We sell pet supplies by mail order and want a robot of our own that keeps a cat or small dog company while the owner is out. It is a small wheeled companion with a screen face; the owner drives it, watches and talks through it by phone.

1. 5,000 a year. A middle-priced product: cost matters, but it must not feel like a toy.
2. It fits a carton 150 x 150 mm inside and 210 mm high, ready to drive, and weighs at most 700 g.
3. It drives on hard floors and short carpet at 0.2 m/s or more, turns on the spot, crosses rug edges of 2 mm and copes with ramps of 5 degrees.
4. It must not drive off a stair edge. If the phone's link drops, it stands still within 1 s.
5. The owner can look from 10 degrees below level to 30 above, by day and in the dark.
6. Its eyes show moods that a person can read from 3 m.
7. Sound both ways, and a light dot for the pet to chase, laser class 1 at most.
8. 4 hours on a charge, half of them driving. It charges from a household USB-C charger at 5 V and keeps watching meanwhile. Home Wi-Fi, 2.4 GHz.
9. Pet hair must not stop the wheels. A paw will lean on it with 50 N, owners will lift it by the head, and it will fall off a sofa, 450 mm.
10. Our repair bench changes the battery with a screwdriver and breaks no glued joint.
11. The maker should be an ordinary consumer-goods firm with its own assembly line and suppliers for machining, sheet metal, castings, mouldings, springs, printing, foam and film cutting, plating, textiles and populated circuit boards.

---

**What the brief asks of the machine**

I budget 560 g with a light caster ball and a plastic battery strap. I make both in steel, which adds about 70 g, so I work with 630 g, or 6.2 N. A 5 degree ramp then pulls with 0.54 N, which is little. The hard cases are the stair edge, falling on its face, a paw on the wheels and the drop from the sofa.

**Two big wheels and a ball behind**

Four wheels would stand more safely, but in 150 mm of length they could be at most 75 mm across, and they scrub when the robot turns on the spot. Two wheels that balance use power even while standing. I take two driven wheels of 90 mm and a free 19 mm ball, 34 mm behind the axle. Going forward, the large wheels meet a rug edge first. The robot turns about its own middle, so the wheels also pan the camera and the head needs only to nod.

The price is stability forward. The centre of mass lies about 12 mm behind the axle and 64 mm up, so the ball lifts at atan(12/64), about 10.5 degrees, or at 9.81 x 12/64 = 1.8 m/s2 of braking. With the head down I estimate 9.6 degrees and 1.65 m/s2. Weight must therefore sit low and at the back. The two 18650 cells lie behind the axle under a 56 g steel strap; without the strap the tipping angle falls to about 8.6 degrees.

**Stopping before the stairs**

Braking is limited to 1.4 m/s2, below the point where the ball lifts. From 0.25 m/s, with 20 ms of delay, the robot needs 5 + 22 = 27 mm. Two distance sensors in the belly's front corners look forward and outward, at spots 39 mm ahead of the axle in the tyres' tracks. That leaves 12 mm. At 0.35 m/s the stop would take 51 mm and fail, so the controller caps the speed at 0.25.

A motion controller in the body, separate from the radio in the head, ramps the motors down 300 ms after the last heartbeat. With 0.18 s of braking, the robot stands after about 0.5 s.

**Drive**

Each wheel has a 12 x 10 mm gearmotor, 298:1, 100 rpm free, which gives 0.47 m/s at the tyre. The motors lie end to end on the wheels' axis, 3 mm apart at their encoders, so the robot stays 132 mm wide without belts.

A wheel carries 2 N. Climbing 2 mm takes 2 N x 13.3 mm = 0.027 N m. The tyre slips at about 0.08 N m, even with a friction of 0.9. The motor is good for 0.12 continuously, and the bridge limits it to 0.19.

A paw's 50 N must not reach the gearbox. The wheel sits on a 6 mm stainless stub axle in two 6 x 10 x 3 bearings, 10 mm apart. The wheel's middle overhangs the outer one by 11.1 mm, so the bearings take about 105 and 55 N, and the axle sees 555 N mm / 21.2 mm3 = 26 MPa. The motor hangs on the axle, and its pocket takes only the torque. A lip on the wheel laps the bearing's nose by 0.8 mm to keep hair out.

**A head that nods on a hollow neck**

A servo in the body with a pushrod would add play and fill the neck. I put a micro servo in the head and screw its horn to the fixed neck; a pin in a plain bush carries the other side. The head weighs about 125 g with its centre within 20 mm of the axis, so gravity asks 0.025 N m at most against 0.18 at stall.

The neck leans back 4 degrees. The servo moves the head from 15 down to 30 up about square to the neck, which is 11 down to 34 up from level. The ends of the neck's slot stop it 2.5 degrees further on.

The Wi-Fi module sits in the head with the camera, so the camera's ribbon never flexes. Only two five-core leads pass the joint. The neck's hollow is 10.6 x 7.6 mm at its narrow end and lets their 7.9 mm plugs through. Each lead to the head board has a loop, so that it can be plugged in while the head's back stands 50 mm off.

**Eyes**

An LCD would put a glass panel where the pet bumps, and would have to leave room for camera and lamps. I use 36 white LEDs an eye at a pitch of 4.25 mm, each in its own cell behind opal film, a black mask and a smoked visor. From 3 m the pitch spans about 5 arc minutes, and the eye resolves one. Camera, infrared night light and play laser look out through three rings above.

**Shells and their moulds**

At 5,000 a year the shells, wheels and brackets are injection moulded. The shells are ABS, 2 mm thick with 0.7 degrees of draft. The body splits along the axle and through the neck's opening, so both halves close round them. Its flat belly lies along the pull, so its middle is 0.3 mm lower, which gives draft without a slide. A separate belly pan carries caster and battery.

The drive frame and motor clamps are PA6-GF30 for stiff bearing seats. Neck and head brackets are PC-ABS, which is tougher than ABS. The caster cup is acetal, because a steel ball runs in it. Tyres are TPE, stretched over the wheel's drum. Axles are turned, the strap is sawn from flat bar, and the mask is laser-cut.

**Power**

Two cells give 7.4 V and 2.6 Ah, or 19 Wh. I estimate 5.8 W driving and 3.6 W watching. The 5 V rail hangs on the charger's output, not on the pack, so the robot watches on its cable; the charge is then slow, as the charging circuit takes 7.5 W at most.

**Assembly and service**

The pan takes cup, ball and small boards, then the frame. Motors, battery, strap and main board go in from above. Then come the front shell, the finished head, the rear shell, the belly inserts and the wheels. For a new battery, four screws free the rear shell and bare the plugs, and four more release the pan with the battery.

**Check against the brief**

- Cost: not costed; parts, moulds and assembly must be priced before release.
- Carton: met. 132 mm wide, about 106 long with the head up, and 182 high at the worst tilt.
- Mass: met on paper, about 630 g of 700, but without the skids (see below).
- Speed and turning: met on hard floors, 0.25 m/s; carpet is to be tested.
- Rug edges: to be tested. The wheels climb 2 mm easily, but the ball needs 2.2 N x 0.78 = 1.7 N of push plus its own friction, and the tyres give about 2 N on a slippery floor.
- Ramps: met uphill (0.54 N); downhill not shown. Speed and braking are halved there, but with the head down the ball lifts at 0.8 m/s2 against 0.7, and 1 mm of error in the centre of mass uses that up. Braking must drop to 0.4, which still stops the robot in 22 mm.
- Stair edge: forward, met on paper by 12 mm. Nothing looks down behind, so the robot may back only along its own track, and at an edge it must back off before it turns. To be tested.
- Lost link: met, 0.5 s.
- View: met, 11 down and 34 up. Range in the dark to be tested.
- Eyes: met in pixel size; their brightness through the smoked visor is to be tested.
- Sound: to be tested. Laser: bought as class 1; the finished robot is still to be measured.
- Running time: not shown. 19.2 Wh / 4.7 W = 4.1 hours on paper, which an ageing pack won't hold. It needs cells of 3 Ah or more, in the same size; to be tested.
- USB-C, watching on the cable, Wi-Fi: met; 7.5 W comes in and watching takes 3.6.
- Hair: to be tested. Paw: missed for standing, as it tips the robot over (see below); met for axle and bearings from above, with 26 MPa of some 200 and 105 N of a static rating near 220. Sideways at the tyre's edge, 50 N x 45 / 10 puts 225 N on each bearing, so they must be larger or stand further apart; that, the shells and the servo's gears are to be tested.
- Lifting by the head: met at the neck, about 3 MPa at three times the weight; the rest is to be tested.
- Fall: to be tested.
- Battery change: met, eight screws.
- Maker: met. Mouldings, turned axles, plated strap, cut film and foam and populated boards are all within its suppliers' trades.

The main weakness is a shove from behind. With the wheels held, 6.2 N x 12 / 180 = 0.4 N at the top of the head tips the robot on its face, and it cannot right itself. A paw that presses down on the head with 50 N does the same from 6.2 x 12 / 50 = 1.5 mm ahead of the axle. The level head also overhangs the ball by 13 mm, and there 50 N tips the robot backward from 6.2 x 22 / 50 = 2.7 mm behind the ball. Before release for tooling the body needs skids close to the floor at all four corners, the front ones out of the drop sensors' sight. They must reach out past the head even when the robot has leaned onto them, and still clear ramps, rug edges and carpet, and a robot must then stay upright under a leaning paw. A hard level shove can still upset it. The model does not have these skids yet. The tilt has no slip clutch either, so a push on the head turns the servo back to its stop, and a sudden one may strip its gears; a clutch between horn and neck must be added before release.

design.py (build123d, millimetres) builds the pieces and their assembly, and ends with product, the parts list, where each made piece names the folder of its shop programs. Its other words: bodies: what moves as one, the first standing still; joins: how the copies of a body hold; joints: a tree, each at 0 in the pose drawn; holds_by: the pair that keeps a setting, or hand, or load; rolls: how it runs on the floor; cables: drawn only; order: each copy with the way it comes from, and how far; show: about six seconds of the product at work; slack: loose by nature, but captive; along: threaded on before the wire is fixed; yearly: how many are made in a year; spec: the ratings, loads, sizes and flows of such a product; drives: what moves each axis. Part 1 of 3:

FILE: design.py
"""PawMe pet companion: two driven wheels, a ball caster and a head that nods on a fixed neck."""
import functools
import math

from build123d import *


# Mouldings and their screws
SLOPE = math.tan(math.radians(0.7))  # draft of ribs, bosses and bores
SHUT_OFF = math.tan(math.radians(3.5))  # draft of faces along which the mould's halves meet
GATE_ROOM = 0.5  # for the stub of a gate
WALL = 2  # shells
SEAM = 0.05  # each shell stands back from a seam by this
REBATE, INLAY = 1.05, 0.95  # depth of laps and recesses, and how deep what lies in them reaches
LAP = 1.5  # length of the tongue on a seam
RIB = 1.2
ROOT = RIB / 2  # radius at the root of a rib or a thin wall
POST, PILOT, CLEAR = 4.2, 1.6, 2.3  # for thread-forming screws of 2
WELL, WELL_BORE, WELL_FLOOR = 7.2, 4.4, 2  # a screw's well in a shell
PCB, PCB_HOLE = 1.6, 2.2

# Wheels: z runs outward from the inner face
WHEEL_R, WHEEL_X, WHEEL_W = 45, 50.5, 15.2
FLANGE_R, FLANGE_T, DRUM_R = 43.3, 1.15, 40
CROWN, GROOVES, GROOVE_W, GROOVE_DEPTH = 0.5, 50, 1.2, 0.65
TYRE_STRETCH = 1  # the tyre's bore is moulded so much under the drum's radius
CAP_R, CAP_GAP, CAP_T, CAP_DOME, CAP_SKIRT, CAP_FACE = 37.5, 0.25, 1.5, 0.4, 5.5, WHEEL_W - 0.2
HOOKS, HOOK_W, HOOK_Z, HOOK_BARB, HOOK_TIP = (60, 120, 240, 300), 8, 7, 0.5, 4.2  # the cap's hooks and their angles
KEY_RIBS, KEY_DEPTH = (8, 19), 2.4  # ribs in the wheel stand so many degrees each side of a hook
PUSH_HOLE = (8.5, 32)  # a pin through it pushes the cap off
WEB_T, SPOKES, HUB_D, HUB_H = 1.8, 6, 12, 10.5  # under the cap
HAIR_LIP_R, HAIR_LIP_H = 7.6, 1.5  # overlaps the bearing nose

# Body: its origin is the middle of the axle, and it leans back onto the caster
LEAN = 4
BARREL = [(0, 50.5, 53.5, 56.9), (15, 50.4, 53.4, 56.7), (30, 50, 52.8, 55.9), (42, 49.5, 51.6, 54.3), (52, 49, 50.2, 52), (63, 48.6, 48.6, 48.7)]  # x, front, back, top
BELLY, BELLY_VEE = 29.2, 0.3  # the flat underside lies so far below the axle, and its middle a little lower
KEEL = 31  # where the lower curves would meet without the flat
FULLNESS = {-1: (2.05, 2.45), 1: (2.05, 3)}  # front and back, above and below the axle
SADDLE, SADDLE_X, SADDLE_Y = 1.9, 20, 22  # the dish under the head: depth and spread
FLANK = [(45.2, -33), (48.2, -24), (49.9, -17), (51.7, -9), (53.6, 0), (55.4, 9), (57.2, 18), (58.6, 27), (59.7, 37), (60.5, 48), (60.8, 60)]  # half width, height
RIM_ROUND = 1.2
SIDE_IN, SIDE_OUT = 46.9, 48.2  # the wall behind each wheel
WINDOW_W, WINDOW_H, WINDOW_Z, WINDOW_PROUD = 68.2, 12.4, 20.4, 0.2
INSERT_X, INSERT_W, INSERT_TOP, INSERT_TIP, INSERT_PROUD = 39.3, 10, -11.7, 7.5, 0.5
BEVEL_R, BEVEL_LEAN, BEVEL_TURN = 14, 10, -2.5
PEG_D, PEG_Y, PEG_TOP = 2.4, (-3, 15), -24.5
PAN_X, PAN_Y = INSERT_X + INSERT_W / 2, 22.5
PAN_GATE_W, PAN_GATE_TOP = 6, -25.2  # a lug inside the pan's front edge takes the gate, clear of the front shell
PAN_BACK, TAIL_X, TAIL_TOP = 33, 28, -6  # the pan reaches under the battery and runs up the back behind the caster
BALL_D, BALL_Y = 19, 36.5
BALL_Z = (BALL_D / 2 - WHEEL_R + BALL_Y * math.sin(math.radians(LEAN))) / math.cos(math.radians(LEAN))
BOSS_R, BOSS_Z, BOSS_FLARE, NOTCH_W = 14.4, -35.7, 26.5, 3
TAB, TAB_Y, TAB_END = 3.6, -1.7, -32.6  # the slider of the power switch

# Inside the body
TOP_SCREW, NECK_SCREW, LUG_SCREW = (28, 44), (14.2, 46.5), (INSERT_X, -16)  # x, z of the screws between the shells, through the neck's ears, and into the frame's lugs
LUG_W, LUG_L, GUSSET_Z = 3.8, 8, -11
DECK_T, DECK_X, DECK_FRONT, DECK_BACK, ARM_X, ARM_END = 2, 46, -30, 9, 35.3, 42
MOTOR_X, MOTOR_W, MOTOR_H, MOTOR_GEARS, MOTOR_CAN, MOTOR_BACK = 33.5, 12, 10, 9, 15, 32  # N20 gearmotor
SHAFT_D, SHAFT_FLAT, SHAFT_L = 3, 2.5, 10
BEARING_BORE, BEARING_D, BEARING_W, BEARING_X = 6, 10, 3, (35.5, 45.5)  # MR106ZZ
HOUSING_R, NOSE_X = 7, 49.8
CLAMP_X0, CLAMP_SCREW, CLAMP_PEG, CLAMP_Y = 23, 38.5, 43.3, 9
AXLE_X0, AXLE_L, COLLAR_D, AXLE_SEAT_D, AXLE_END_D, AXLE_BREAK = 35, 24, 7.6, 6.005, 5.95, 0.3
COLLAR_Z = (BEARING_X[0] + BEARING_W - AXLE_X0, BEARING_X[1] - AXLE_X0)
AXLE_FLATS, FLATS_L, SET_SCREW_AT = 4.6, 7, 6
AXLE_BORE, AXLE_BORE_L, AXLE_DRILL, AXLE_DRILL_L = 3.02, 9, 2.8, 9.8  # reamed for the motor's shaft
AXLE_TAP, AXLE_TAP_L, AXLE_CORE, AXLE_CORE_L = 3, 6, 2.5, 7.5  # M3
PACK_L, PACK_W, PACK_T, PACK_Y, PACK_Z, CRADLE_X, BEAM_Y = 69, 37, 18.6, 30.3, -9, 25, 23.3  # two 18650 cells
STRAP, STRAP_T, STRAP_MID = (90, 25.4), 3.175, 33  # flat bar 1 x 1/8 inch
STRAP_X, STRAP_Y, STRAP_POST_Y, STRAP_HOLES = 40, 28, 38, (2.4, 4.8)  # its screws, and the main board's posts that pass through it
PAD, PAD_T, SQUEEZE = (50, 11, 2), 4, 0.32
STRAP_Z = PACK_Z + PACK_T / 2 + PAD_T * (1 - SQUEEZE)
LEGS, LEG_Z = [(s * x, y) for s in (-1, 1) for x, y in ((24, -16), (STRAP_X, STRAP_Y))], -15  # the rear ones stand under the strap's screws
CUP_X, CUP_Y, CUP_Z, CUP_T, CUP_R, CUP_BORE = 15, 2.8, -23.2, 1.8, 11.2, 9.65
CUP_SCREWS, CUP_EAR_R = [(s * CUP_X, t * CUP_Y) for s in (-1, 1) for t in (-1, 1)], 3.2  # about the ball; the cup's ears reach so far around them
FINGER_ROOM = 0.55  # between the cup's fingers and the pan
BARBS, BARB_W, BARB_R = (60, 120, 240, 300), 3.6, 9.2  # they keep the ball
FINGER_TOP, SLIT, PAD_ANGLE = 1, 1.2, 35  # the cup's fingers start so far above the ball's centre; its pads lie so many degrees from the ball's top
SWITCH_TRAVEL, SWITCH_H, SLIDER_FLOOR = 2, 3.5, -27.1
TOF, TOF_EYES = (4.4, 2.4, 1), 3  # a time-of-flight sensor, and the distance from its emitter to its receiver
DROP_AT, DROP_TILT, DROP_TURN = (36.2, -14.4, -25.5), 52, 40  # the left drop sensor's base; it looks so far up from straight down, and so far outward from straight ahead
DROP_WAY, DROP_PORT, DROP_PORT_Y = 6.2, 6.6, -18.4  # its window in the pan, and its port in the insert's underside
SPEAKER_D, SPEAKER_Y, SPEAKER_Z, GRILLE = 28, 21, 32.5, [(-8, 14), (-4, 20), (0, 22), (4, 20), (8, 14)]  # slots: height, length
USB_W, USB_H, USB_L, USB_PORT = 8.94, 3.26, 7.35, (13, 7.2)  # USB-C socket, and room for the plug's body
SENSOR_BAY = (23, (17, 23.4))  # opening behind the chest window: width, and its heights
GASKET, GASKET_HOLE, GASKET_T, WINDOW_SLOPE = (8, 4.6, 1), 1.8, 2, 19

# Neck and head: the head's origin is the middle of the visor's face, y runs backward
NECK_W, NECK_T, NECK_Y, NECK_ROUND = 15, 12, 2, 2
NECK_FOOT, NECK_TOP, NECK_WALL, TILT_Y, PIVOT_Z = 41, 92.5, 2.2, 0.5, 85
NECK_EARS, EAR_WEB, EAR_FLANGE, FLANGE_H = 18, (-1, 1.4), (-3.3, 3.7), 1.5  # reach, and y of web and flanges
HEAD_POSE, HEAD_DOWN, HEAD_UP, OVERRUN = 11, 15, 30, 2.5  # from square to the neck: as it stands, its limits, and how far past them its stops lie
PIVOT_Y, PIVOT_DROP = 23.1, 11.3  # the tilt axis in the head
VISOR_W, VISOR_H, VISOR_T, VISOR_N = 101.2, 63, 1.2, 2.9
GATE_FLAT = GATE_ROOM - VISOR_H / 2  # a flat on the lower edge of visor and face carrier keeps the gate's stub off the bezel
BEZEL, BEZEL_N, BEZEL_PROUD, BEZEL_END = 4.9, 2.76, 0.9, 1.6
HEAD_W, HEAD_H, HEAD_N, HEAD_SAG = 113, 77.4, (2.65, 2.4), 0.9  # its widest section, which lies a little low and is rounder below
HEAD_DEPTH, HEAD_BACK_N, HEAD_SPLIT = 64, (2.6, 2.6, 1.75), 24.6  # how full its back is at the sides, on top and below
SLOT_W, SLOT_CHEEK_Z = 17, -32  # the neck's slot, and how high its cheeks rise inside the head
PITCH, PIXEL, EYE_X, EYE_COLUMNS, EYE_ROWS = 4.25, 3.75, 19.1, 5, 8
GRID = [(PITCH * (i - (EYE_COLUMNS - 1) / 2), PITCH * (j - (EYE_ROWS - 1) / 2)) for i in range(EYE_COLUMNS) for j in range(EYE_ROWS)]
PIXELS = [(x, z) for x, z in GRID if (abs(x), abs(z)) != GRID[-1]]  # without the corners
RING_Z, CAMERA_RING, LAMP_X, LAMP_RING, LASER_X, LASER_RING = 23.8, 12.9, -15.7, 8, 19, 6.3

# Inside the head
MASK_T, MASK_INSET = 0.25, 0.2
FACE_Y0, FACE_Y1, LOBE_X, LOBE_T = VISOR_T + MASK_T, 3, 37.5, 1.8  # the face carrier's plate, and the ledges behind it
CARRIER_SCREW, CARRIER_BOSS_Y = 44, 9.5
HEAD_SCREWS, HEAD_POST_Y = [(s * 42.5, t * 14.5) for s in (-1, 1) for t in (-1, 1)], 20
FOOT_X, FOOT_Z, FOOT_Y, FOOT_W, BRACKET_T, BRACKET_BACK = 31.5, 22.5, 14.4, 8, 2, 34
DOWEL_X, DOWEL_D, DOWEL_HOLE = 26.5, 1.8, 1.95  # two pegs of the face carrier locate the servo's bracket
CAMERA, CAMERA_LENS, CAMERA_Y = 8.5, 8, (0.6, 5.6, 9.6)  # y of lens front, holder and back
CLIP_X, CLIP_T, LAMP_Y, LASER_D, LASER_L = 8.3, 1.6, 8.4, 6, 10
CAMERA_PAD, CAMERA_PAD_T = (7, 5, 1), 2
CLIP_Y = CAMERA_Y[2] + CAMERA_PAD_T * (1 - SQUEEZE)
DIFFUSER, DIFFUSER_T, CELL, CELLS, CELLS_Y = (21.6, 34.4, 1), 0.5, 3.2, (23.6, 36.8), 6.1  # each LED shines up a cell of its own
SERVO_L, SERVO_W, SERVO_EARS, SERVO_EAR_T, SERVO_HOLES = 22.8, 12.2, 32.3, 2.5, (-19.2, 8.6)  # micro servo, metal gears
SERVO_UP, SERVO_DOWN, SERVO_AXIS, SERVO_COLLAR, SPLINE_D, SPLINE_H = 6.8, 15.9, 6.1, 4, 4.8, 3
HORN_L, HORN_T, HORN_HUB, HORN_TOP = 18, 1.5, 7.2, 15
OUTPUT_TOP, OUTPUT_L, OUTPUT_TAP = SERVO_UP + SERVO_COLLAR + SPLINE_H, 6.5, 5.5  # M2
SERVO_X = NECK_W / 2 + HORN_TOP
BUSH_BORE, BUSH_D, BUSH_L, BUSH_FLANGE, BUSH_X = 6, 8, 6, 12, -NECK_W / 2 - HORN_T  # flanged plain bush
PIVOT_PLATE_X, JOURNAL_D, JOURNAL_L = BUSH_X - 1.2, 5.9, 5
ANTENNA, ANTENNA_AT, MIC = (14, 18, 0.3), (25, 4), (-13, 17.5)

# Boards: outline (x0, x1, y0, y1, corner), screw holes, and sockets (ways, series, x, y) in each board's own plane
MAIN_Z, MAIN_OUTLINE, MAIN_WINDOW = 9, (-44, 44, -30, 47, 4), (-7, 7, -18, 13, 3)
MAIN_HOLES = [(s * STRAP_X, y) for s in (-1, 1) for y in (-25, STRAP_POST_Y)]
MAIN_SOCKETS = {"left motor": (6, "PH", 21, -23), "right motor": (6, "PH", -21, -23), "battery": (5, "PH", 21, 8), "belly": (7, "GH", -18, -10),
                "chest": (4, "GH", 22, -9), "neck bus": (5, "GH", -23.7, 2), "neck sound": (5, "GH", -12.9, 2), "speaker": (2, "GH", -24, 13)}
USB_Y, USB_PEGS = MAIN_OUTLINE[3] + 0.9 - USB_L / 2, (2.89, 2.6)
BELLY_Z, BELLY_OUTLINE, BELLY_HOLES = -22.3, (-17, 17, -19, 4, 2), [(-13, -1), (13, -1)]
BELLY_SOCKETS = {"belly": (7, "GH", 0, -14), "left drop": (4, "SH", 12, -8.5), "right drop": (4, "SH", -12, -8.5)}
DROP_PCB, DROP_OUTLINE, DROP_SOCKETS = 1, (-5, 5, -2.2, 6.8, 1), {"drop": (4, "SH", 0, 3.6)}
CHEST_Y, CHEST_OUTLINE, CHEST_HOLES, CHEST_SOCKETS = -44.5, (-11, 11, -2.3, 21.3, 2), [(-7.5, 18), (7.5, 18)], {"chest": (4, "GH", 0, 7)}  # its y runs downward from the sensor
EYES_Y, EYES_OUTLINE, EYES_SOCKETS = 7.3, (-36.3, 36.3, -17.3, 17.3, 2), {"eyes": (4, "GH", -21, 0)}
EYES_HOLES = [(s * 33.3, t * 8.5) for s in (-1, 1) for t in (-1, 1)]
BRAIN_Y, BRAIN_OUTLINE, BRAIN_HOLES = 46, (-36, 36, -18, 22, 5), [(s * 31.5, y) for s in (-1, 1) for y in (-13, 17)]
BRAIN_SOCKETS = {"neck bus": (5, "GH", 19, 8), "neck sound": (5, "GH", 8.2, 8), "eyes": (4, "GH", -22, 7), "lamp": (2, "GH", -21.5, 17), "servo": (3, "GH", 30, 10), "laser": (2, "SH", 17, 17)}  # the two-way plugs are of two series, so that they can't be swapped
RIBBON_AT, RADIO_AT, COAX_AT = (0, 17), (-4.5, -5.8), (-11.6, 0.2)  # the U.FL socket is on the Wi-Fi module
# JST, top entry: pitch, length of socket and of plug beyond the pins, depth, height, height when plugged
SERIES = {"SH": (1, 3, 1.9, 2.9, 4.25, 6.3), "GH": (1.25, 4.5, 2.9, 4.25, 4.2, 7.3), "PH": (2, 5.95, 2.9, 5, 6.6, 8.6)}

BODY = Location((0, 0, WHEEL_R), (-LEAN, 0, 0))
PIVOT = BODY * Location((0, TILT_Y, PIVOT_Z))
HEAD = PIVOT * Rotation(-HEAD_POSE, 0, 0) * Location((0, -PIVOT_Y, PIVOT_DROP))
ON_BASE, HANGING = (Align.CENTER, Align.CENTER, Align.MIN), (Align.CENTER, Align.CENTER, Align.MAX)


# ---------------------------------------------------------------- drafted features

def pin(d, tip, root, slope=SLOPE):
    """A boss or a core pin, d across at its tip and drafted toward its root."""
    way = Vector(root) - Vector(tip)
    return Solid.make_cone(d / 2, d / 2 + slope * way.length, way.length, Plane(tip, z_dir=way))


def rod(d, start, end):
    way = Vector(end) - Vector(start)
    return Solid.make_cylinder(d / 2, way.length, Plane(start, z_dir=way))


def slab(x, y, z, tip=None, slope=SLOPE):
    """A box between pairs of coordinates; with tip ("+z", "-y", ...) it has that size at that end and is drafted toward the other."""
    spans = [sorted(x), sorted(y), sorted(z)]
    if not tip:
        return Solid.make_box(*(b - a for a, b in spans), Plane(tuple(a for a, b in spans)))
    k = "xyz".index(tip[1])
    ends, (u, v) = spans[k][::-1 if tip[0] == "+" else 1], [s for i, s in enumerate(spans) if i != k]
    rims = []
    for level, more in zip(ends, (0, slope * abs(ends[1] - ends[0]))):
        corners = [[u[0] - more, v[0] - more], [u[1] + more, v[0] - more], [u[1] + more, v[1] + more], [u[0] - more, v[1] + more]]
        rims.append(Wire.make_polygon([(*c[:k], level, *c[k:]) for c in corners]))
    return Solid.make_loft(rims, ruled=True)


def around(middle, width):
    return middle - width / 2, middle + width / 2


def facing(y):
    """The plane across y, with x and z as its own x and y."""
    return Plane.XZ.offset(-y)


def stadium(w, h):
    a, r = (w - h) / 2, h / 2
    return Wire([Edge.make_line((-a, -r), (a, -r)), Edge.make_three_point_arc((a, -r), (a + r, 0), (a, r)), Edge.make_line((a, r), (-a, r)), Edge.make_three_point_arc((-a, r), (-a - r, 0), (-a, -r))])


def pill(w, h, x, z, y0, y1):
    """A round-ended slot along y, of that size at y0 and drafted toward y1."""
    rims = [facing(y) * Pos(x, z) * stadium(w + more, h + more) for y, more in ((y0, 0), (y1, 2 * SLOPE * abs(y1 - y0)))]
    return Solid.make_loft(rims, ruled=True)


def rounded_polygon(points, radius, corners=None):
    face = Face(Wire.make_polygon(points))
    return face.fillet_2d(radius, [v for v in face.vertices() if corners is None or corners(v)]).outer_wire()


# ---------------------------------------------------------------- the skin of the body

def between(rows, x, column):
    """The smooth curve through a column of rows, at x."""
    near = sorted(rows + [(-r[0], *r[1:]) for r in rows[1:]], key=lambda r: abs(r[0] - x))[:4]
    return sum(r[column] * math.prod((x - o[0]) / (r[0] - o[0]) for o in near if o is not r) for r in near)


def barrel_section(x, inset):
    """The body's outline across the axle, inset from the skin."""
    top, belly, keel, edges = between(BARREL, abs(x), 3) - inset, BELLY - inset, KEEL - inset, []
    for side in (-1, 1):
        deep, (above, below) = between(BARREL, abs(x), 1 if side < 0 else 2) - inset, FULLNESS[side]
        points, crease = [], math.asin((belly / keel) ** (below / 2))
        for t in [math.pi / 14 * k for k in range(8)]:
            y = deep * math.sin(t) ** (2 / above)
            dish = SADDLE * math.exp(-(x / SADDLE_X) ** 2 - (y / SADDLE_Y) ** 2)
            points.append(Vector(x, side * y, top * abs(math.cos(t)) ** (2 / above) - dish - 2 * SLOPE * y * math.cos(t)))
        points += [Vector(x, side * deep * math.cos(t) ** (2 / below), -keel * math.sin(t) ** (2 / below)) for t in [crease * k for k in (0.13, 0.33, 0.56, 0.79, 1)]]
        edges += [Edge.make_spline(points, parameters=list(range(13))), Edge.make_line(points[-1], (x, 0, -belly - BELLY_VEE))]
    return Wire(edges)


@functools.cache
def barrel(inset=0):
    return Solid.make_loft([barrel_section((BARREL[-1][0] + inset) * k / 6, inset) for k in range(-6, 7)])


def across(profile, spread, curved):
    """A profile (half width, height) drawn along y through the body; it widens by spread for each millimetre from the seam."""
    rims = []
    for y in (-60, 0, 60):
        right = [Vector(x + spread * abs(y), y, z) for x, z in profile]
        left = [Vector(-p.X, y, p.Z) for p in right]
        rims.append(Wire([Edge.make_spline(right), Edge.make_line(right[-1], left[-1]), Edge.make_spline(left), Edge.make_line(right[0], left[0])]) if curved else Wire.make_polygon(right + left[::-1]))
    return Solid.make_loft(rims, ruled=True)


def shell_half(side):
    """The front (-1) or rear (1) of the barrel: its wall, the walls behind the wheels, and the lips that overhang the tyres."""
    half = slab((-70, 70), (side * SEAM, side * 70), (-50, 70))
    with BuildPart() as shell:
        add(barrel())
        add(half, mode=Mode.INTERSECT)
        add(across(FLANK, SLOPE, True), mode=Mode.INTERSECT)
        rim = [e for e in shell.edges() if min(abs(v.X) for v in e.vertices()) > SIDE_IN - 2 and abs(e.center().Y) > 1]
        fillet(rim, RIM_ROUND)
        add(barrel(WALL) & across([(SIDE_IN - 3, -30), (SIDE_IN, -21), (SIDE_IN, 60)], -0.8 * SLOPE, False), mode=Mode.SUBTRACT)
        add(barrel(WALL) - across([(SIDE_OUT, -40), (SIDE_OUT, 60)], 0.8 * SLOPE, False), mode=Mode.SUBTRACT)
        arcs = [e for e in shell.edges() if e.bounding_box().size.Y > PAN_Y and e.bounding_box().size.X < WALL]
        fillet([e for e in arcs if e.center().Z > 0], ROOT)  # both sides of the walls behind the wheels
    return shell.part


def seam_strip(outer, inner, reach, y0, y1):
    """A band along the seam on top of the body, between two depths under the skin."""
    crown = [(x, between(BARREL, abs(x), 3) - SADDLE * math.exp(-(x / SADDLE_X) ** 2)) for x in [reach * k / 6 for k in range(-6, 7)]]
    high, low = ([Vector(x, y0, z - depth) for x, z in crown] for depth in (outer, inner))
    return Solid.extrude(Face(Wire([Edge.make_spline(high), Edge.make_line(high[-1], low[-1]), Edge.make_spline(low), Edge.make_line(high[0], low[0])])), (0, y1 - y0, 0))


def pan_opening(side):
    return slab((-PAN_X - 0.1, PAN_X + 0.1), (-side * 5, PAN_BACK + SEAM if side > 0 else -PAN_Y - SEAM), (-80, -24), "+y" if side > 0 else "-y")


def tail_outline(gap):
    """The pan's tail: wider at the top for the pan's draft, and toward the front for the rear shell's."""
    rims = []
    for y in (PAN_BACK - 1, 90):
        x, top = TAIL_X + gap - SLOPE * (y - PAN_BACK), TAIL_TOP + gap - SLOPE * (y - 50)
        rims.append(Wire.make_polygon([(-x - 1.5, y, top), (x + 1.5, y, top), (x + 1.5 - 0.06 * (top + 80), y, -80), (-x - 1.5 + 0.06 * (top + 80), y, -80)]))
    return Solid.make_loft(rims, ruled=True)


def neck_opening():
    x, (front, back) = NECK_W / 2 + 0.1, around(NECK_Y, NECK_T + 0.3)
    rim = rounded_polygon([(-x, front, 48), (x, front, 48), (x + 0.15, 0, 48), (x, back, 48), (-x, back, 48), (-x - 0.15, 0, 48)], NECK_ROUND, lambda v: abs(v.Y) > 1)
    return Solid.extrude(Face(rim), (0, 0, 50))


def insert_outline(side, gap):
    """A belly insert seen from the front, with a gap round it that widens forward."""
    rims = []
    for y in (-PAN_Y + 1, -55) if gap else (PAN_Y, -55):
        more = gap and gap + SLOPE * (1 - PAN_Y - y)
        x = INSERT_W / 2 + more
        outline = Wire([Edge.make_ellipse(x, INSERT_TIP + more, start_angle=0, end_angle=180), *Wire.make_polygon([(-x, 0), (-x, -30), (x, -30), (x, 0)], close=False).edges()])
        rims.append(facing(y) * Pos(side * INSERT_X, INSERT_TOP - INSERT_TIP) * outline)
    return Solid.make_loft(rims, ruled=True) if gap else Solid.extrude(Face(rims[0]), (0, -80, 0))


def nose_y(x, z):
    """Where the body's front lies, below the axle."""
    power = FULLNESS[-1][1]
    return -between(BARREL, abs(x), 1) * (1 - (-z / KEEL) ** power) ** (1 / power)


def belly_z(x, y, inset):
    """Height of the body's underside behind the axle."""
    deep, power = between(BARREL, abs(x), 2) - inset, FULLNESS[1][1]
    return max(-(KEEL - inset) * max(1 - (abs(y) / deep) ** power, 0) ** (1 / power), inset - BELLY - BELLY_VEE * max(1 - y / 29, 0))


@functools.cache
def caster_boss(inset=0):
    """The boss round the ball: steep at its foot, and flaring into the belly."""
    rings, steps = [], list(range(21))
    for t in (0, 0.25, 0.5, 0.75, 1):
        points = []
        for k in range(20):
            s, c = math.sin(k * math.pi / 10), math.cos(k * math.pi / 10)
            aft = max(c, 0) ** 2
            foot, flare = BOSS_R - 0.8 * inset - 0.2 * inset * aft, BOSS_FLARE * (1 - aft) + (BOSS_R + 1.6) * aft - (0.4 + 0.6 * aft) * inset
            if c > 0.1:
                flare = min(flare, (between(BARREL, flare * abs(s), 2) - inset - 1.1 - BALL_Y) / c)
            low, high = BOSS_Z + inset, belly_z(flare * s, BALL_Y + flare * c, inset) + 0.4 + 2 * aft
            r = foot + (flare - foot) * (0.7 * t + 0.3 * t * t)
            points.append(Vector(r * s, BALL_Y + r * c, low + (high - low) * (t + 0.7 * (1 - aft) * t * (1 - t))))
        rings.append(Wire([Edge.make_spline(points, periodic=True, parameters=steps)]))
    lid = Wire([Edge.make_spline([Vector(0.9 * p.X, BALL_Y + 0.9 * (p.Y - BALL_Y), -2) for p in points], periodic=True, parameters=steps)])
    return Solid(Shell([*Shell.make_loft(rings).faces(), *Shell.make_loft([rings[-1], lid], ruled=True).faces(), Face(rings[0]), Face(lid)])).fix()


@functools.cache
def hull(inset=0):
    """Barrel and caster boss as one."""
    return barrel(inset) + caster_boss(inset)


# ---------------------------------------------------------------- body shells

def well_core(x, z, y, more=0):
    """The hollow of a screw's well, whose floor stands at y; it opens away from y = 0."""
    way = math.copysign(1, y)
    return pin(WELL_BORE + more, (x, y + way * (WELL_FLOOR - more / 2), z), (x, way * 70, z))


def both(x, z, y):
    return [(-x, z, y), (x, z, y)]


FRONT_SCREWS, REAR_SCREWS = both(*LUG_SCREW, DECK_FRONT), both(*TOP_SCREW, SEAM) + both(*LUG_SCREW, ARM_END)  # x, z, and y of the face that each clamps
TOP_POSTS = both(*TOP_SCREW, SEAM) + both(*NECK_SCREW, EAR_WEB[0])


def make_front_shell():
    chest = [(x, WINDOW_Z - y) for x, y in CHEST_HOLES]
    with BuildPart() as shell:
        add(shell_half(-1))
        add(seam_strip(REBATE - 0.05, WALL - 0.1, SIDE_IN - 2, -0.5, LAP))  # tongue
        inside = [pin(WELL, (x, y, z), (x, -50, z)) for x, z, y in FRONT_SCREWS]
        for x, z, y in TOP_POSTS:
            inside += [pin(POST, (x, y, z), (x, -40, z)), slab(around(x, RIB), (-40, EAR_FLANGE[0] - 0.5), (z, 58), "+y")]
        for x, z in chest:
            inside += [pin(POST, (x, CHEST_Y, z), (x, -52, z)), slab(around(x, RIB), (-52, CHEST_Y), (z, SENSOR_BAY[1][0] - 1.5), "+y")]
        add(inside[0].fuse(*inside[1:]) & barrel(1.5))  # wells under the inserts, posts for rear shell and neck, and the chest board's seat
        recesses = [pill(WINDOW_W + 0.2, WINDOW_H + 0.2, 0, WINDOW_Z, -40, -55), insert_outline(-1, 0.1), insert_outline(1, 0.1)]
        add(Compound(recesses) - barrel(REBATE), mode=Mode.SUBTRACT)
        add([pan_opening(-1), neck_opening(), rod(2 * HOUSING_R + 0.4, (-55, 0, 0), (55, 0, 0)), slab(around(0, SENSOR_BAY[0]), (-50, -40), SENSOR_BAY[1])], mode=Mode.SUBTRACT)
        add([well_core(x, z, y) for x, z, y in FRONT_SCREWS] + [rod(CLEAR, (x, y, z), (x, y - 3, z)) for x, z, y in FRONT_SCREWS], mode=Mode.SUBTRACT)
        add([rod(PILOT, (x, y, z), (x, y - 6.6, z)) for x, z, y in TOP_POSTS] + [rod(PILOT, (x, CHEST_Y, z), (x, CHEST_Y - 4.9, z)) for x, z in chest], mode=Mode.SUBTRACT)
    return shell.part


def make_rear_shell():
    with BuildPart() as shell:
        add(shell_half(1))
        add(seam_strip(INLAY, WALL + 1, SIDE_IN - 1.8, -1, LAP + 0.2), mode=Mode.SUBTRACT)  # takes the tongue
        seat = pin(SPEAKER_D + 0.2, (0, SPEAKER_Y, SPEAKER_Z), (0, 55, SPEAKER_Z)) - pin(SPEAKER_D - 3.6, (0, 56, SPEAKER_Z), (0, SPEAKER_Y - 1, SPEAKER_Z))
        add(seat & barrel(1.5))
        fillet([e for e in shell.edges(Select.NEW) if e.length > SPEAKER_D / 2], ROOT)  # the speaker's seat runs into the wall
        inside = [pin(WELL, (x, y, z), (x, 55, z)) for x, z, y in REAR_SCREWS] + [slab(around(x, RIB), (y, 40), (z, 58), "-y") for x, z, y in both(*TOP_SCREW, LAP + 1.5)]
        for angle in (0, 180, -50, -130):  # ribs that centre the speaker
            rib = slab((SPEAKER_D / 2 - 0.8, SPEAKER_D / 2 + 1.5), (SPEAKER_Y - 2, 55), around(0, RIB), "-y") - rod(SPEAKER_D + 0.3, (0, 0, 0), (0, SPEAKER_Y + 0.2, 0))
            inside.append(Location((0, 0, SPEAKER_Z), (0, -angle, 0)) * rib)
        add(inside[0].fuse(*inside[1:]) & barrel(1.5))
        add([pan_opening(1), tail_outline(0.1), neck_opening(), rod(2 * HOUSING_R + 0.4, (-55, 0, 0), (55, 0, 0))], mode=Mode.SUBTRACT)
        add([well_core(x, z, y) for x, z, y in REAR_SCREWS] + [rod(CLEAR, (x, y, z), (x, y + 3, z)) for x, z, y in REAR_SCREWS], mode=Mode.SUBTRACT)
        with BuildSketch(facing(60)):
            for z, length in GRILLE:
                with Locations((0, SPEAKER_Z + z)):
                    SlotOverall(length, 1.6)
            with Locations((0, MAIN_Z + PCB + USB_H / 2)):
                RectangleRounded(*USB_PORT, 2.5)
        extrude(amount=35, mode=Mode.SUBTRACT)
    return shell.part


def pan_well(x, y, more=0):
    return pin(WELL_BORE + more, (x, y, LEG_Z - WELL_FLOOR + more / 2), (x, y, -40))


def pack_outline(x0, x1):
    return Solid.extrude(Plane.YZ.offset(x0) * Pos(PACK_Y, PACK_Z) * Face(stadium(PACK_W, PACK_T)), (x1 - x0, 0, 0))


PEGS = [(s * INSERT_X, y) for s in (-1, 1) for y in PEG_Y]


def drop_frame(side, tilt=DROP_TILT):
    """The place of a drop board: its sensor looks along -z, and y runs up the board. Without the tilt, y runs level toward the spot on the floor."""
    x, y, z = DROP_AT
    return Pos(side * x, y, z) * Rotation(0, 0, 180 + side * DROP_TURN) * Rotation(tilt, 0, 0)


def drop_seat(side):
    """Two sloping cheeks with fences and a toe; and the room that board and beam take."""
    half, foot, flat, sloping = DROP_OUTLINE[1] + 0.1, DROP_OUTLINE[2] - 0.1, drop_frame(side, 0), drop_frame(side)
    seat = flat * slab(around(0, 2 * (half + RIB)), (-3.4, 3), (-1.9, 3.3), "+z") - sloping * slab((-9, 9), (-9, 20), (DROP_PCB + 0.2, 20))
    window = Solid.extrude(Face(rounded_polygon([(s * DROP_WAY / 2, y, -6) for s, y in ((-1, -0.9), (1, -0.9), (1, DROP_WAY), (-1, DROP_WAY))], 1.5, lambda v: v.Y > 0)), (0, 0, 4.8))
    return seat, [sloping * slab((-half, half), (foot, 20), (0, 20)), flat * (window + slab(around(0, DROP_WAY), (-0.9, 4), (-1.2, 6), "-z"))]


def make_belly_pan():
    seats = [drop_seat(s) for s in (-1, 1)]
    with BuildPart() as pan:
        add(hull())
        add(slab((-PAN_X, PAN_X), (SEAM - PAN_Y, PAN_BACK - SEAM), (-40, -20)) + tail_outline(0), mode=Mode.INTERSECT)
        add(hull(WALL), mode=Mode.SUBTRACT)
        floor, bed = -BELLY + 1.3, PACK_Z - PACK_T / 2
        add([pin(WELL, (x, y, LEG_Z), (x, y, floor)) for x, y in LEGS] + [pin(POST, (x, y, BELLY_Z), (x, y, floor)) for x, y in BELLY_HOLES])
        add([pin(2 * PEG_D, (x, y, PEG_TOP), (x, y, floor)) for x, y in PEGS])
        cradle = [slab(around(s * CRADLE_X, RIB), (PACK_Y - PACK_W / 2 + 1, 55), (-36, PACK_Z - 4), "+z") - pack_outline(-30, 30) for s in (-1, 1)]
        beams = [slab((s * CRADLE_X, s * STRAP_X), around(STRAP_Y, RIB), (-36, bed), "+z") for s in (-1, 1)] + [slab((-CRADLE_X, CRADLE_X), around(BEAM_Y, RIB), (-36, bed - 0.5), "+z")]
        ledges = [slab((s * (INSERT_X - INSERT_W / 2 - 1), s * PAN_X), (SEAM - PAN_Y, PAN_Y + 1), (-BELLY, WALL + 0.4 - BELLY)) for s in (-1, 1)]  # behind the inserts
        inside = cradle + beams + ledges + [pin(POST, (x, BALL_Y + y, CUP_Z), (x, BALL_Y + y, -36)) for x, y in CUP_SCREWS]
        add(inside[0].fuse(*inside[1:]) & hull(1.2))  # the battery's cradle, which beams hang on the rear screws, and the cup's posts
        add([seat for seat, _ in seats])
        add(slab(around(0, PAN_GATE_W), (SEAM - PAN_Y, SEAM - PAN_Y + RIB), (floor, PAN_GATE_TOP)))
        add([room for _, rooms in seats for room in rooms], mode=Mode.SUBTRACT)
        add(Compound([slab((s * (INSERT_X - INSERT_W / 2 - 0.1), s * 50), (-30, PAN_Y + GATE_ROOM), (-40, -20)) for s in (-1, 1)]) - barrel(REBATE), mode=Mode.SUBTRACT)
        add(pin(2 * (CUP_R + FINGER_ROOM), (0, BALL_Y, BOSS_Z), (0, BALL_Y, CUP_Z), 2 * SLOPE), mode=Mode.SUBTRACT)  # the cup's fingers spread in it
        add([pan_well(x, y) for x, y in LEGS] + [rod(CLEAR, (x, y, -20), (x, y, LEG_Z)) for x, y in LEGS], mode=Mode.SUBTRACT)
        add([rod(PILOT, (x, y, BELLY_Z), (x, y, BELLY_Z - 5.2)) for x, y in BELLY_HOLES] + [pin(PILOT - 0.1, (x, BALL_Y + y, CUP_Z - 6.6), (x, BALL_Y + y, CUP_Z)) for x, y in CUP_SCREWS], mode=Mode.SUBTRACT)
        add([rod(PEG_D, (x, y, -31), (x, y, PEG_TOP)) for x, y in PEGS], mode=Mode.SUBTRACT)
        with BuildSketch(Plane.XY.offset(-31)):
            with Locations((-SWITCH_TRAVEL / 2, TAB_Y)):
                Rectangle(TAB + SWITCH_TRAVEL + 0.8, TAB + 0.6)
        extrude(amount=5, mode=Mode.SUBTRACT)
    return pan.part


def drop_port(side, more=0):
    return pin(DROP_PORT + more, (side * INSERT_X, DROP_PORT_Y, REBATE - BELLY), (side * INSERT_X, DROP_PORT_Y, -KEEL), 0.25)


def make_left_insert():
    with BuildPart() as insert:
        add(barrel(-INSERT_PROUD))
        add(insert_outline(1, 0), mode=Mode.INTERSECT)
        add(barrel(INLAY), mode=Mode.SUBTRACT)
        apex = Plane((INSERT_X, nose_y(INSERT_X, INSERT_TOP), INSERT_TOP)).rotated((BEVEL_LEAN, 0, -BEVEL_TURN))
        add(apex * (slab((-7, 7), (-5, 4), (-8, 2)) - rod(2 * BEVEL_R, (0, BEVEL_R, -9), (0, BEVEL_R, 3))), mode=Mode.SUBTRACT)  # the bevel on its round end
        add(drop_port(1), mode=Mode.SUBTRACT)
        add([rod(PEG_D - 0.1, (INSERT_X, y, -BELLY + 0.2), (INSERT_X, y, PEG_TOP - 0.5)) for y in PEG_Y])
        chamfer(insert.edges().filter_by(GeomType.CIRCLE).filter_by_position(Axis.Z, PEG_TOP - 0.6, PEG_TOP - 0.4), 0.3)
    return insert.part


def make_right_insert():
    with BuildPart() as insert:
        add(mirror(make_left_insert(), Plane.YZ, mode=Mode.PRIVATE))
    return insert.part


def make_chest_window():
    with BuildPart() as window:
        with BuildSketch(facing(-35)):
            with Locations((0, WINDOW_Z)):
                SlotOverall(WINDOW_W, WINDOW_H)
        extrude(amount=20)
        add(barrel(-WINDOW_PROUD), mode=Mode.INTERSECT)
        add(barrel(INLAY), mode=Mode.SUBTRACT)
    return window.part


def make_switch_slider():
    """Its origin is under the middle of its plate."""
    with BuildPart() as slider:
        Box(TAB + 2 * SWITCH_TRAVEL + 2, TAB + 3, 1.1, align=ON_BASE)
        add(slab(around(0, TAB - 0.13), around(0, TAB - 0.13), (TAB_END - SLIDER_FLOOR, 0), "-z"))
        fillet(slider.edges().filter_by_position(Axis.Z, -9, -1), 0.3)
        with Locations((0, 0, 1.1)):
            Box(2.1, 1.6, 3.2, align=HANGING, mode=Mode.SUBTRACT)  # slips over the switch's lever
    return slider.part


def barb_window():
    """The mould reaches a barb of the caster cup through its roof."""
    height = (BOSS_Z - BALL_Z, CUP_Z - BALL_Z + CUP_T)
    return slab((CUP_BORE - 1, CUP_R), around(0, BARB_W), height, "-z", SHUT_OFF) & slab((0, CUP_BORE), around(0, CUP_R), height, "-z")


def make_caster_cup():
    """Its origin is the centre of the ball. The ball snaps in from below between four fingers, with 35 N, and is levered out at the two notches for cleaning."""
    top, foot = CUP_Z - BALL_Z, BOSS_Z - BALL_Z
    with BuildPart() as barb:
        with BuildSketch(Plane.XZ):
            Polygon((BARB_R, foot), (CUP_BORE + 0.3, foot), (CUP_BORE + 0.3, foot + 2), align=None)
        extrude(amount=BARB_W, both=True)
        add(barb_window(), mode=Mode.INTERSECT)
    with BuildPart() as cup:
        with BuildSketch(Plane.XY.offset(top)):
            RectangleRounded(2 * (CUP_X + CUP_EAR_R), 2 * (CUP_Y + CUP_EAR_R), CUP_EAR_R)
            with Locations(*CUP_SCREWS):
                Circle(CLEAR / 2, mode=Mode.SUBTRACT)
        extrude(amount=CUP_T)
        with BuildSketch(Plane.XZ):
            Polygon((CUP_R, foot), (CUP_R + 0.3, top + CUP_T), (0, top + CUP_T), (0, top), (CUP_BORE - 0.15, top), (CUP_BORE, foot), align=None)
        revolve(axis=Axis.Z)
        pad = slab((2, CUP_BORE + 0.5), around(0, 1.4), (2, top + 0.5), "-z") - Rotation(0, PAD_ANGLE, 0) * slab((-20, 20), (-5, 5), (-20, BALL_D / 2 + 0.03))
        with PolarLocations(0, 3, start_angle=90):
            add(pad)  # the ball runs on these
        with Locations(*[Rotation(0, 0, angle) for angle in BARBS]):
            add(barb_window(), mode=Mode.SUBTRACT)
            add(barb.part)
        add([slab((-15, 15), around(0, NOTCH_W), (foot, FINGER_TOP), "+z"), slab(around(0, SLIT), (-15, 15), (foot, FINGER_TOP), "+z")], mode=Mode.SUBTRACT)
    return cup.part


# ---------------------------------------------------------------- drive

def drive_pocket():
    """The room of the left motor, its bearings and its axle, which frame and clamp share. The motor hangs on the axle; its pocket only takes the torque."""
    gears, ring, play = MOTOR_X - MOTOR_GEARS - 0.3, BEARING_D / 2 + 0.02, 0.1
    with BuildPart() as pocket:
        add(rod(MOTOR_W + 0.18, (-1, 0, 0), (gears + 1, 0, 0)) & slab((-1, gears + 1), (-9, 9), around(0, MOTOR_H + 2 * play)))
        add([slab((gears, MOTOR_X + play), around(0, MOTOR_W + 2 * play), (0, s * (MOTOR_H / 2 + play)), way) for s, way in ((1, "+z"), (-1, "-z"))])
        add([rod(2 * ring - 1.3, (gears - 1, 0, 0), (NOSE_X + 1, 0, 0))] + [rod(2 * ring, (x - play, 0, 0), (x + BEARING_W + play, 0, 0)) for x in BEARING_X])
    return pocket.part


def housing(way):
    """The half of the motor's and the bearings' housing below (-1) or above (1) the axle."""
    tip, rise = ("+z" if way > 0 else "-z"), (0, way * 20)
    nose = rod(2 * HOUSING_R, (MOTOR_X, 0, 0), (NOSE_X + 1, 0, 0))
    box = slab((CLAMP_X0 if way > 0 else -1, MOTOR_X + 1.8), around(0, MOTOR_W + 3.6), (0, way * (MOTOR_H / 2 + 1.8)), tip)
    return box + (nose & slab((MOTOR_X, NOSE_X - 20 * SLOPE), (-10, 10), rise, tip))


def lug(x, z, y):
    """A shell is screwed to its face at y. A gusset braces it."""
    way = -math.copysign(1, y)
    block = slab(around(x, LUG_W), (y - way, y + way * LUG_L), (z - POST / 2, -1), "-z") & slab((-50, 50), (y, 0), (-50, 0))
    return block + slab(around(x, RIB), (y + way, y + way * (LUG_L + 6)), (GUSSET_Z, -1), "-z")


LUGS = both(*LUG_SCREW, DECK_FRONT) + both(*LUG_SCREW, ARM_END)


def make_drive_frame():
    with BuildPart() as frame:
        with BuildSketch():
            with Locations((0, (DECK_FRONT + ARM_END) / 2)):
                RectangleRounded(2 * DECK_X, ARM_END - DECK_FRONT, 4)
            with Locations((0, DECK_BACK + 25)):
                RectangleRounded(2 * ARM_X, 50, 1, mode=Mode.SUBTRACT)  # the battery drops in here
            with Locations((0, -15)):
                RectangleRounded(16, 10, 3, mode=Mode.SUBTRACT)  # the belly board's cable comes up here
            with Locations((-15, -18), (15, -18)):
                RectangleRounded(8, 14, 3, mode=Mode.SUBTRACT)
        extrude(amount=-DECK_T)
        add(slab(around(0, 2 * DECK_X - 10), (DECK_FRONT + 0.6, DECK_FRONT + 0.6 + RIB), (-6, -1), "-z"))
        for s, half in ((1, housing(-1)), (-1, housing(-1).mirror(Plane.YZ))):
            add(half)
            add([slab(around(s * (DECK_X - 1.2), RIB), ends, (-6, -1), "-z") for ends in ((DECK_FRONT + 4, -4), (4, ARM_END - 4))])
            add([pin(POST + 0.4, (s * CLAMP_SCREW, t * CLAMP_Y, -7.5), (s * CLAMP_SCREW, t * CLAMP_Y, -1)) for t in (-1, 1)])
            add([rod(2, (s * CLAMP_PEG, t * CLAMP_Y, -1), (s * CLAMP_PEG, t * CLAMP_Y, 1.8)) for t in (-1, 1)])
            add([pin(POST + 0.2, (s * STRAP_X, STRAP_Y, STRAP_Z), (s * STRAP_X, STRAP_Y, -1)), slab(around(s * STRAP_X, RIB), (STRAP_Y, STRAP_POST_Y), (-1, STRAP_Z), "+z")])  # the strap's seat
        add([lug(*at) for at in LUGS])
        add([pin(POST, (x, y, LEG_Z), (x, y, -1)) for x, y in LEGS] + [pin(POST + 0.2, (x, y, MAIN_Z), (x, y, -1)) for x, y in MAIN_HOLES])
        pocket = drive_pocket() & slab((-1, 60), (-20, 20), (-20, 0))
        add([pocket, pocket.mirror(Plane.YZ)], mode=Mode.SUBTRACT)
        add(slab(around(0, 2 * (MOTOR_X - MOTOR_GEARS - MOTOR_CAN) + 1), around(0, MOTOR_W + 0.5), (-8, 1), "-z"), mode=Mode.SUBTRACT)  # room for the encoders
        pilots = [((s * CLAMP_SCREW, t * CLAMP_Y, 0), -6.6) for s in (-1, 1) for t in (-1, 1)] + [((s * STRAP_X, STRAP_Y, STRAP_Z), -5.5) for s in (-1, 1)]
        pilots += [((x, y, LEG_Z), 7) for x, y in LEGS] + [((x, y, MAIN_Z), -8) for x, y in MAIN_HOLES]
        add([rod(PILOT + 0.1, at, Vector(at) + (0, 0, depth)) for at, depth in pilots], mode=Mode.SUBTRACT)
        add([rod(PILOT + 0.1, (x, y, z), (x, y - math.copysign(6.6, y), z)) for x, z, y in LUGS], mode=Mode.SUBTRACT)
    return frame.part


def make_motor_clamp():
    with BuildPart() as clamp:
        with BuildSketch():
            with Locations(((ARM_X + DECK_X) / 2, 0)):
                RectangleRounded(DECK_X - ARM_X, 2 * CLAMP_Y + 6, 2)
            with Locations((CLAMP_SCREW, -CLAMP_Y), (CLAMP_SCREW, CLAMP_Y)):
                Circle(CLEAR / 2, mode=Mode.SUBTRACT)
            with Locations((CLAMP_PEG, -CLAMP_Y), (CLAMP_PEG, CLAMP_Y)):
                Circle(1.05, mode=Mode.SUBTRACT)
        extrude(amount=DECK_T)
        add(housing(1))
        add(drive_pocket(), mode=Mode.SUBTRACT)
    return clamp.part

def make_axle():
    """z runs outward from the motor's end. The seats (k5) take MR106 bearings."""
    (inner, outer), seat, collar, end, c = COLLAR_Z, AXLE_SEAT_D / 2, COLLAR_D / 2, AXLE_END_D / 2, AXLE_BREAK
    with BuildPart() as axle:
        with BuildSketch(Plane.XZ):
            Polygon((0, 0), (seat - c, 0), (seat, c), (seat, inner), (collar - c, inner), (collar, inner + c), (collar, outer - c), (collar - c, outer),
                    (seat, outer), (seat, outer + BEARING_W + c), (end, outer + BEARING_W + 2 * c), (end, AXLE_L - c), (end - c, AXLE_L), (0, AXLE_L), align=None)
        revolve(axis=Axis.Z)
        for face, d, deep, drill, drilled in ((Plane.XY, AXLE_BORE, AXLE_BORE_L, AXLE_DRILL, AXLE_DRILL_L), (Plane((0, 0, AXLE_L), z_dir=(0, 0, -1)), AXLE_TAP, AXLE_TAP_L, AXLE_CORE, AXLE_CORE_L)):
            with BuildSketch(Plane(face.origin, x_dir=(1, 0, 0), z_dir=face.z_dir.cross(Vector(-1, 0, 0)))):
                Polygon((0, 0), (d / 2 + 0.2, 0), (d / 2, 0.2), (d / 2, deep), (drill / 2, deep), (drill / 2, drilled), (0, drilled + 0.3 * drill), align=None)
            revolve(axis=Axis.Z, mode=Mode.SUBTRACT)
        add([slab((-5, 5), (s * AXLE_FLATS / 2, s * 5), (AXLE_L - FLATS_L, AXLE_L)) for s in (-1, 1)], mode=Mode.SUBTRACT)
        add(rod(2, (0, 0, SET_SCREW_AT), (0, 5, SET_SCREW_AT)), mode=Mode.SUBTRACT)  # M2
    return axle.part


AXLE_IN_HUB = AXLE_X0 + AXLE_L - WHEEL_X
FLANGE_ROOT = FLANGE_T + 0.2


def hook_windows(side):
    """The windows in one side of the drum, under the tyre, in which the cap's hooks catch."""
    middles = [(CAP_R + 0.2) * math.cos(math.radians(angle)) for angle in HOOKS[:2]]
    windows = [slab(around(x, HOOK_W), (side * 28, side * (DRUM_R + 1)), (HOOK_TIP - 0.4, HOOK_Z), "-y" if side > 0 else "+y") for x in middles]
    return [window - rod(2 * CAP_R - 1, (0, 0, 0), (0, 0, WHEEL_W)) for window in windows]


def make_wheel():
    bore = CAP_R - SLOPE * (WHEEL_W - WEB_T)
    with BuildPart() as wheel:
        with BuildSketch(Plane.XZ) as section:
            Polygon((0, 0), (HAIR_LIP_R, 0), (HAIR_LIP_R + 0.05, -HAIR_LIP_H), (HAIR_LIP_R + RIB + 0.05, -HAIR_LIP_H), (HAIR_LIP_R + RIB + 0.1, 0), (FLANGE_R, 0), (FLANGE_R, FLANGE_T), (DRUM_R, FLANGE_ROOT),
                    (DRUM_R, WHEEL_W - FLANGE_ROOT), (FLANGE_R, WHEEL_W - FLANGE_T), (FLANGE_R, WHEEL_W), (CAP_R, WHEEL_W), (bore, WEB_T),
                    (HUB_D / 2 + 0.12, WEB_T), (HUB_D / 2, HUB_H), (0, HUB_H), align=None)
            fillet([v for v in section.vertices() if v.X > CAP_R - 0.1 and (v.Y > WHEEL_W - 0.1 or v.Y < 0.1)], 0.5)
            fillet(section.vertices().filter_by_position(Axis.Y, WEB_T - 0.1, WEB_T + 0.1), WEB_T / 2)  # the web runs into hub and drum
            fillet(section.vertices().filter_by_position(Axis.X, DRUM_R - 0.1, DRUM_R + 0.1), ROOT)  # under the tyre
        revolve(axis=Axis.Z)
        with PolarLocations(0, SPOKES, start_angle=30):
            add(slab((HUB_D / 2 - 0.5, bore + 0.5), around(0, RIB), (1, WHEEL_W - CAP_SKIRT), "+z"))  # the cap stops on these
        add([*hook_windows(-1), *hook_windows(1), rod(2.5, (*PUSH_HOLE, 0), (*PUSH_HOLE, WEB_T))], mode=Mode.SUBTRACT)
        with Locations(*[Rotation(0, 0, angle) for angle in [0, 180] + [hook + s * off for hook in HOOKS for off in KEY_RIBS for s in (-1, 1)]]):
            add(slab((bore - KEY_DEPTH, bore + 0.4), around(0, RIB), (1, WHEEL_W - CAP_SKIRT), "+z"))  # a cap that is turned off its windows stands on these, 5.5 proud
        socket = rod(BEARING_BORE + 0.02, (0, 0, 0), (0, 0, AXLE_IN_HUB))
        add(socket - [slab((-5, 5), (s * (AXLE_FLATS / 2 + 0.03), s * 5), (AXLE_IN_HUB - FLATS_L + 0.3, HUB_H)) for s in (-1, 1)], mode=Mode.SUBTRACT)
        Cone(BEARING_BORE / 2 + 0.5, BEARING_BORE / 2 - 0.1, 0.6, align=ON_BASE, mode=Mode.SUBTRACT)
        Cylinder(1.65, HUB_H, align=ON_BASE, mode=Mode.SUBTRACT)
    return wheel.part


def make_tyre():
    edge, seat = WHEEL_R - CROWN, DRUM_R - TYRE_STRETCH
    with BuildPart() as tyre:
        with BuildSketch(Plane.XZ):
            with BuildLine():
                Polyline((edge, FLANGE_T + 0.4), (edge - 0.5, FLANGE_T), (FLANGE_R, FLANGE_T), (DRUM_R, FLANGE_ROOT), (seat, FLANGE_ROOT + 0.3), (seat, WHEEL_W - FLANGE_ROOT - 0.3),
                         (DRUM_R, WHEEL_W - FLANGE_ROOT), (FLANGE_R, WHEEL_W - FLANGE_T), (edge - 0.5, WHEEL_W - FLANGE_T), (edge, WHEEL_W - FLANGE_T - 0.4))
                ThreePointArc((edge, WHEEL_W - FLANGE_T - 0.4), (WHEEL_R, WHEEL_W / 2), (edge, FLANGE_T + 0.4))
            make_face()
        revolve(axis=Axis.Z)
        with PolarLocations(WHEEL_R - GROOVE_DEPTH + 1, GROOVES):
            Box(2, GROOVE_W, 2 * WHEEL_W, mode=Mode.SUBTRACT)
    return tyre.part


def hook_taper():
    """A hook of the cap widens from its tip to its root."""
    return slab((30, 40), around(0, HOOK_W - 0.6), (HOOK_TIP, CAP_FACE), "-z", SHUT_OFF)


def make_wheel_cap():
    """It has the wheel's coordinates. Four sprung hooks hold it: about 40 N push it on, and 60 N pull it off."""
    r, under, foot, bore = CAP_R - CAP_GAP, CAP_FACE - CAP_T, WHEEL_W - CAP_SKIRT, CAP_R - SLOPE * (WHEEL_W - HOOK_Z)
    root = (r - 1.3, under)  # where skirt and hooks meet the disc
    with BuildPart() as hook:
        with BuildSketch(Plane.XZ) as section:
            Polygon((r - 1.3, under + 0.5), (r - 3.3, under + 0.1), root, (r - 1.17, HOOK_TIP), (r - 0.2, HOOK_TIP), (bore + HOOK_BARB, HOOK_Z - HOOK_BARB), (bore - 0.08, HOOK_Z + 0.08), (r, under), align=None)
            fillet(section.vertices().sort_by_distance(root)[0], CAP_T / 2)
        revolve(axis=Axis.Z)
        add(hook_taper(), mode=Mode.INTERSECT)
    with BuildPart() as cap:
        with BuildSketch(Plane.XZ) as section:
            with BuildLine():
                Polyline((r - 0.4, CAP_FACE), (r, CAP_FACE - 0.4), (r, under), (r - 0.06, foot), (r - 1.2, foot), root)
                TangentArc((0, CAP_FACE + CAP_DOME), (r - 0.4, CAP_FACE), tangent=(1, 0))
                TangentArc((0, under + CAP_DOME), root, tangent=(1, 0))
                Line((0, CAP_FACE + CAP_DOME), (0, under + CAP_DOME))
            make_face()
            fillet(section.vertices().sort_by_distance(root)[0], CAP_T / 2)
        revolve(axis=Axis.Z)
        with Locations(*[Rotation(0, 0, angle) for angle in HOOKS]):
            add(slab((30, 40), around(0, HOOK_W + 2.4), (0, under), "+z"), mode=Mode.SUBTRACT)
            add(hook.part)
        split(bisect_by=Plane.YZ.offset(CAP_R - GATE_ROOM), keep=Keep.BOTTOM)  # a flat for the gate
    return cap.part


def make_battery_strap():
    """Steel, for its weight: low and behind the axle, it keeps the robot on its caster."""
    with BuildPart() as strap:
        with BuildSketch():
            Rectangle(*STRAP)
            for y, d in zip((STRAP_Y, STRAP_POST_Y), STRAP_HOLES):
                with Locations((-STRAP_X, y - STRAP_MID), (STRAP_X, y - STRAP_MID)):
                    Circle(d / 2, mode=Mode.SUBTRACT)
        extrude(amount=STRAP_T)
    return strap.part


def make_battery_pad():
    with BuildPart() as pad:
        with BuildSketch():
            RectangleRounded(*PAD)
        extrude(amount=PAD_T)
    return pad.part


def make_sensor_gasket():
    """A black boot over the distance sensor. Its face lies 0.2 into the window, so that emitter and receiver each have a closed way to it."""
    length, width, height = TOF
    with BuildPart() as gasket:
        with BuildSketch():
            RectangleRounded(*GASKET)
            with Locations((-TOF_EYES / 2, 0), (TOF_EYES / 2, 0)):
                Circle(GASKET_HOLE / 2, mode=Mode.SUBTRACT)
        extrude(amount=2 * GASKET_T)
        split(bisect_by=Plane.XY.offset(GASKET_T).rotated((-WINDOW_SLOPE, 0, 0)), keep=Keep.BOTTOM)
        Box(length + 0.6, width, height, align=ON_BASE, mode=Mode.SUBTRACT)
    return gasket.part


# ---------------------------------------------------------------- neck

def horn_outline(gap=0):
    """The servo's horn, pointing along +x."""
    with BuildSketch(mode=Mode.PRIVATE) as horn:
        Circle(HORN_HUB / 2 + gap)
        Polygon((0, -2.7 - gap), (HORN_L - 1.6, -1.6 - gap), (HORN_L - 1.6, 1.6 + gap), (0, 2.7 + gap), align=None)
        with Locations((HORN_L - 1.6, 0)):
            Circle(1.6 + gap)
    return horn.sketch.face()


def neck_core(foot=NECK_FOOT - 1):
    """The two leads to the head run up this hollow, which passes their plugs."""
    core = slab(around(0, NECK_W - 2 * NECK_WALL), around(NECK_Y, NECK_T - 2 * NECK_WALL), (foot, NECK_TOP + 1), "+z")
    return core.fillet(ROOT, core.edges().sort_by(SortBy.LENGTH)[-4:])


def make_neck():
    """It has the body's coordinates. Its top is the yoke: the horn is screwed into one cheek, the pivot bush is pressed into the other."""
    x, (front, back), lean, (screw_x, screw_z) = NECK_W / 2, around(NECK_Y, NECK_T), NECK_W / 2 * SLOPE, NECK_SCREW
    cheek, on_axis = Plane((x, TILT_Y, PIVOT_Z), x_dir=(0, 0, -1), z_dir=(1, 0, 0)), lambda at: (at, TILT_Y, PIVOT_Z)
    with BuildPart() as neck:
        rim = rounded_polygon([(-x, front + lean), (0, front), (x, front + lean), (x, back - lean), (0, back), (-x, back - lean)], NECK_ROUND, lambda v: abs(v.X) > 1)
        add(Solid.extrude(Pos(0, 0, NECK_FOOT - 1) * Face(rim), (0, 0, NECK_TOP - NECK_FOOT + 2)))
        add(slab((0, 9), (-20, 20), (NECK_FOOT, NECK_TOP), "+x") + slab((-9, 0), (-20, 20), (NECK_FOOT, NECK_TOP), "-x"), mode=Mode.INTERSECT)
        for s, out, inward in ((1, "+x", "-x"), (-1, "-x", "+x")):  # each ear's flanges straddle a post of the front shell
            reach, gap = (s * (x - 1), s * NECK_EARS), POST / 2 + 0.12
            web = slab(reach, (EAR_WEB[0] + 0.06, EAR_WEB[1] - 0.06), around(screw_z, POST + 1), out)
            add(web - slab((s * (screw_x - CLEAR / 2), s * (NECK_EARS + 1)), (-4, 4), around(screw_z, CLEAR), inward))
            add([slab(reach, EAR_FLANGE, (screw_z + t * gap, screw_z + t * (gap + FLANGE_H)), out) for t in (-1, 1)])
            add(pin(NECK_T - 1.2, on_axis(s * (x + HORN_T)), on_axis(0)))
        with BuildSketch(cheek.offset(-HORN_T)):
            with Locations((HORN_L / 2, 0)):
                SlotOverall(HORN_L + 3, 8)
        extrude(amount=2 * HORN_T)
        add(Solid.extrude(cheek * horn_outline(0.05), (3, 0, 0)), mode=Mode.SUBTRACT)
        add(pin(HORN_HUB, on_axis(x + HORN_T - 0.45), on_axis(x + HORN_T), 1), mode=Mode.SUBTRACT)  # lead-in
        add([neck_core(), rod(BUSH_D - 0.08, on_axis(BUSH_X + BUSH_L - 1), on_axis(BUSH_X)), rod(CLEAR, on_axis(x - NECK_WALL - 1), on_axis(x))], mode=Mode.SUBTRACT)
    return neck.part


# ---------------------------------------------------------------- head

def oval(w, h, y, fullness=(VISOR_N, VISOR_N), sag=0):
    """An outline of the head at depth y, with its fullness above and below."""
    turns = [(math.cos(k * math.pi / 14), math.sin(k * math.pi / 14)) for k in range(28)]
    reach = [(abs(c) ** fullness[s < 0] + abs(s) ** fullness[s < 0]) ** (-1 / fullness[s < 0]) for c, s in turns]
    return Wire([Edge.make_spline([Vector(w / 2 * r * c, y, h / 2 * r * s - sag) for r, (c, s) in zip(reach, turns)], periodic=True, parameters=list(range(29)))])


def visor_prism(more, y0, y1):
    return Solid.extrude(Face(oval(VISOR_W + 2 * more, VISOR_H + 2 * more, y0)), (0, y1 - y0, 0))


def split_prism(inset, y0, y1):
    return Solid.extrude(Face(oval(HEAD_W - 2 * inset, HEAD_H - 2 * inset, y0, HEAD_N, HEAD_SAG)), (0, y1 - y0, 0))
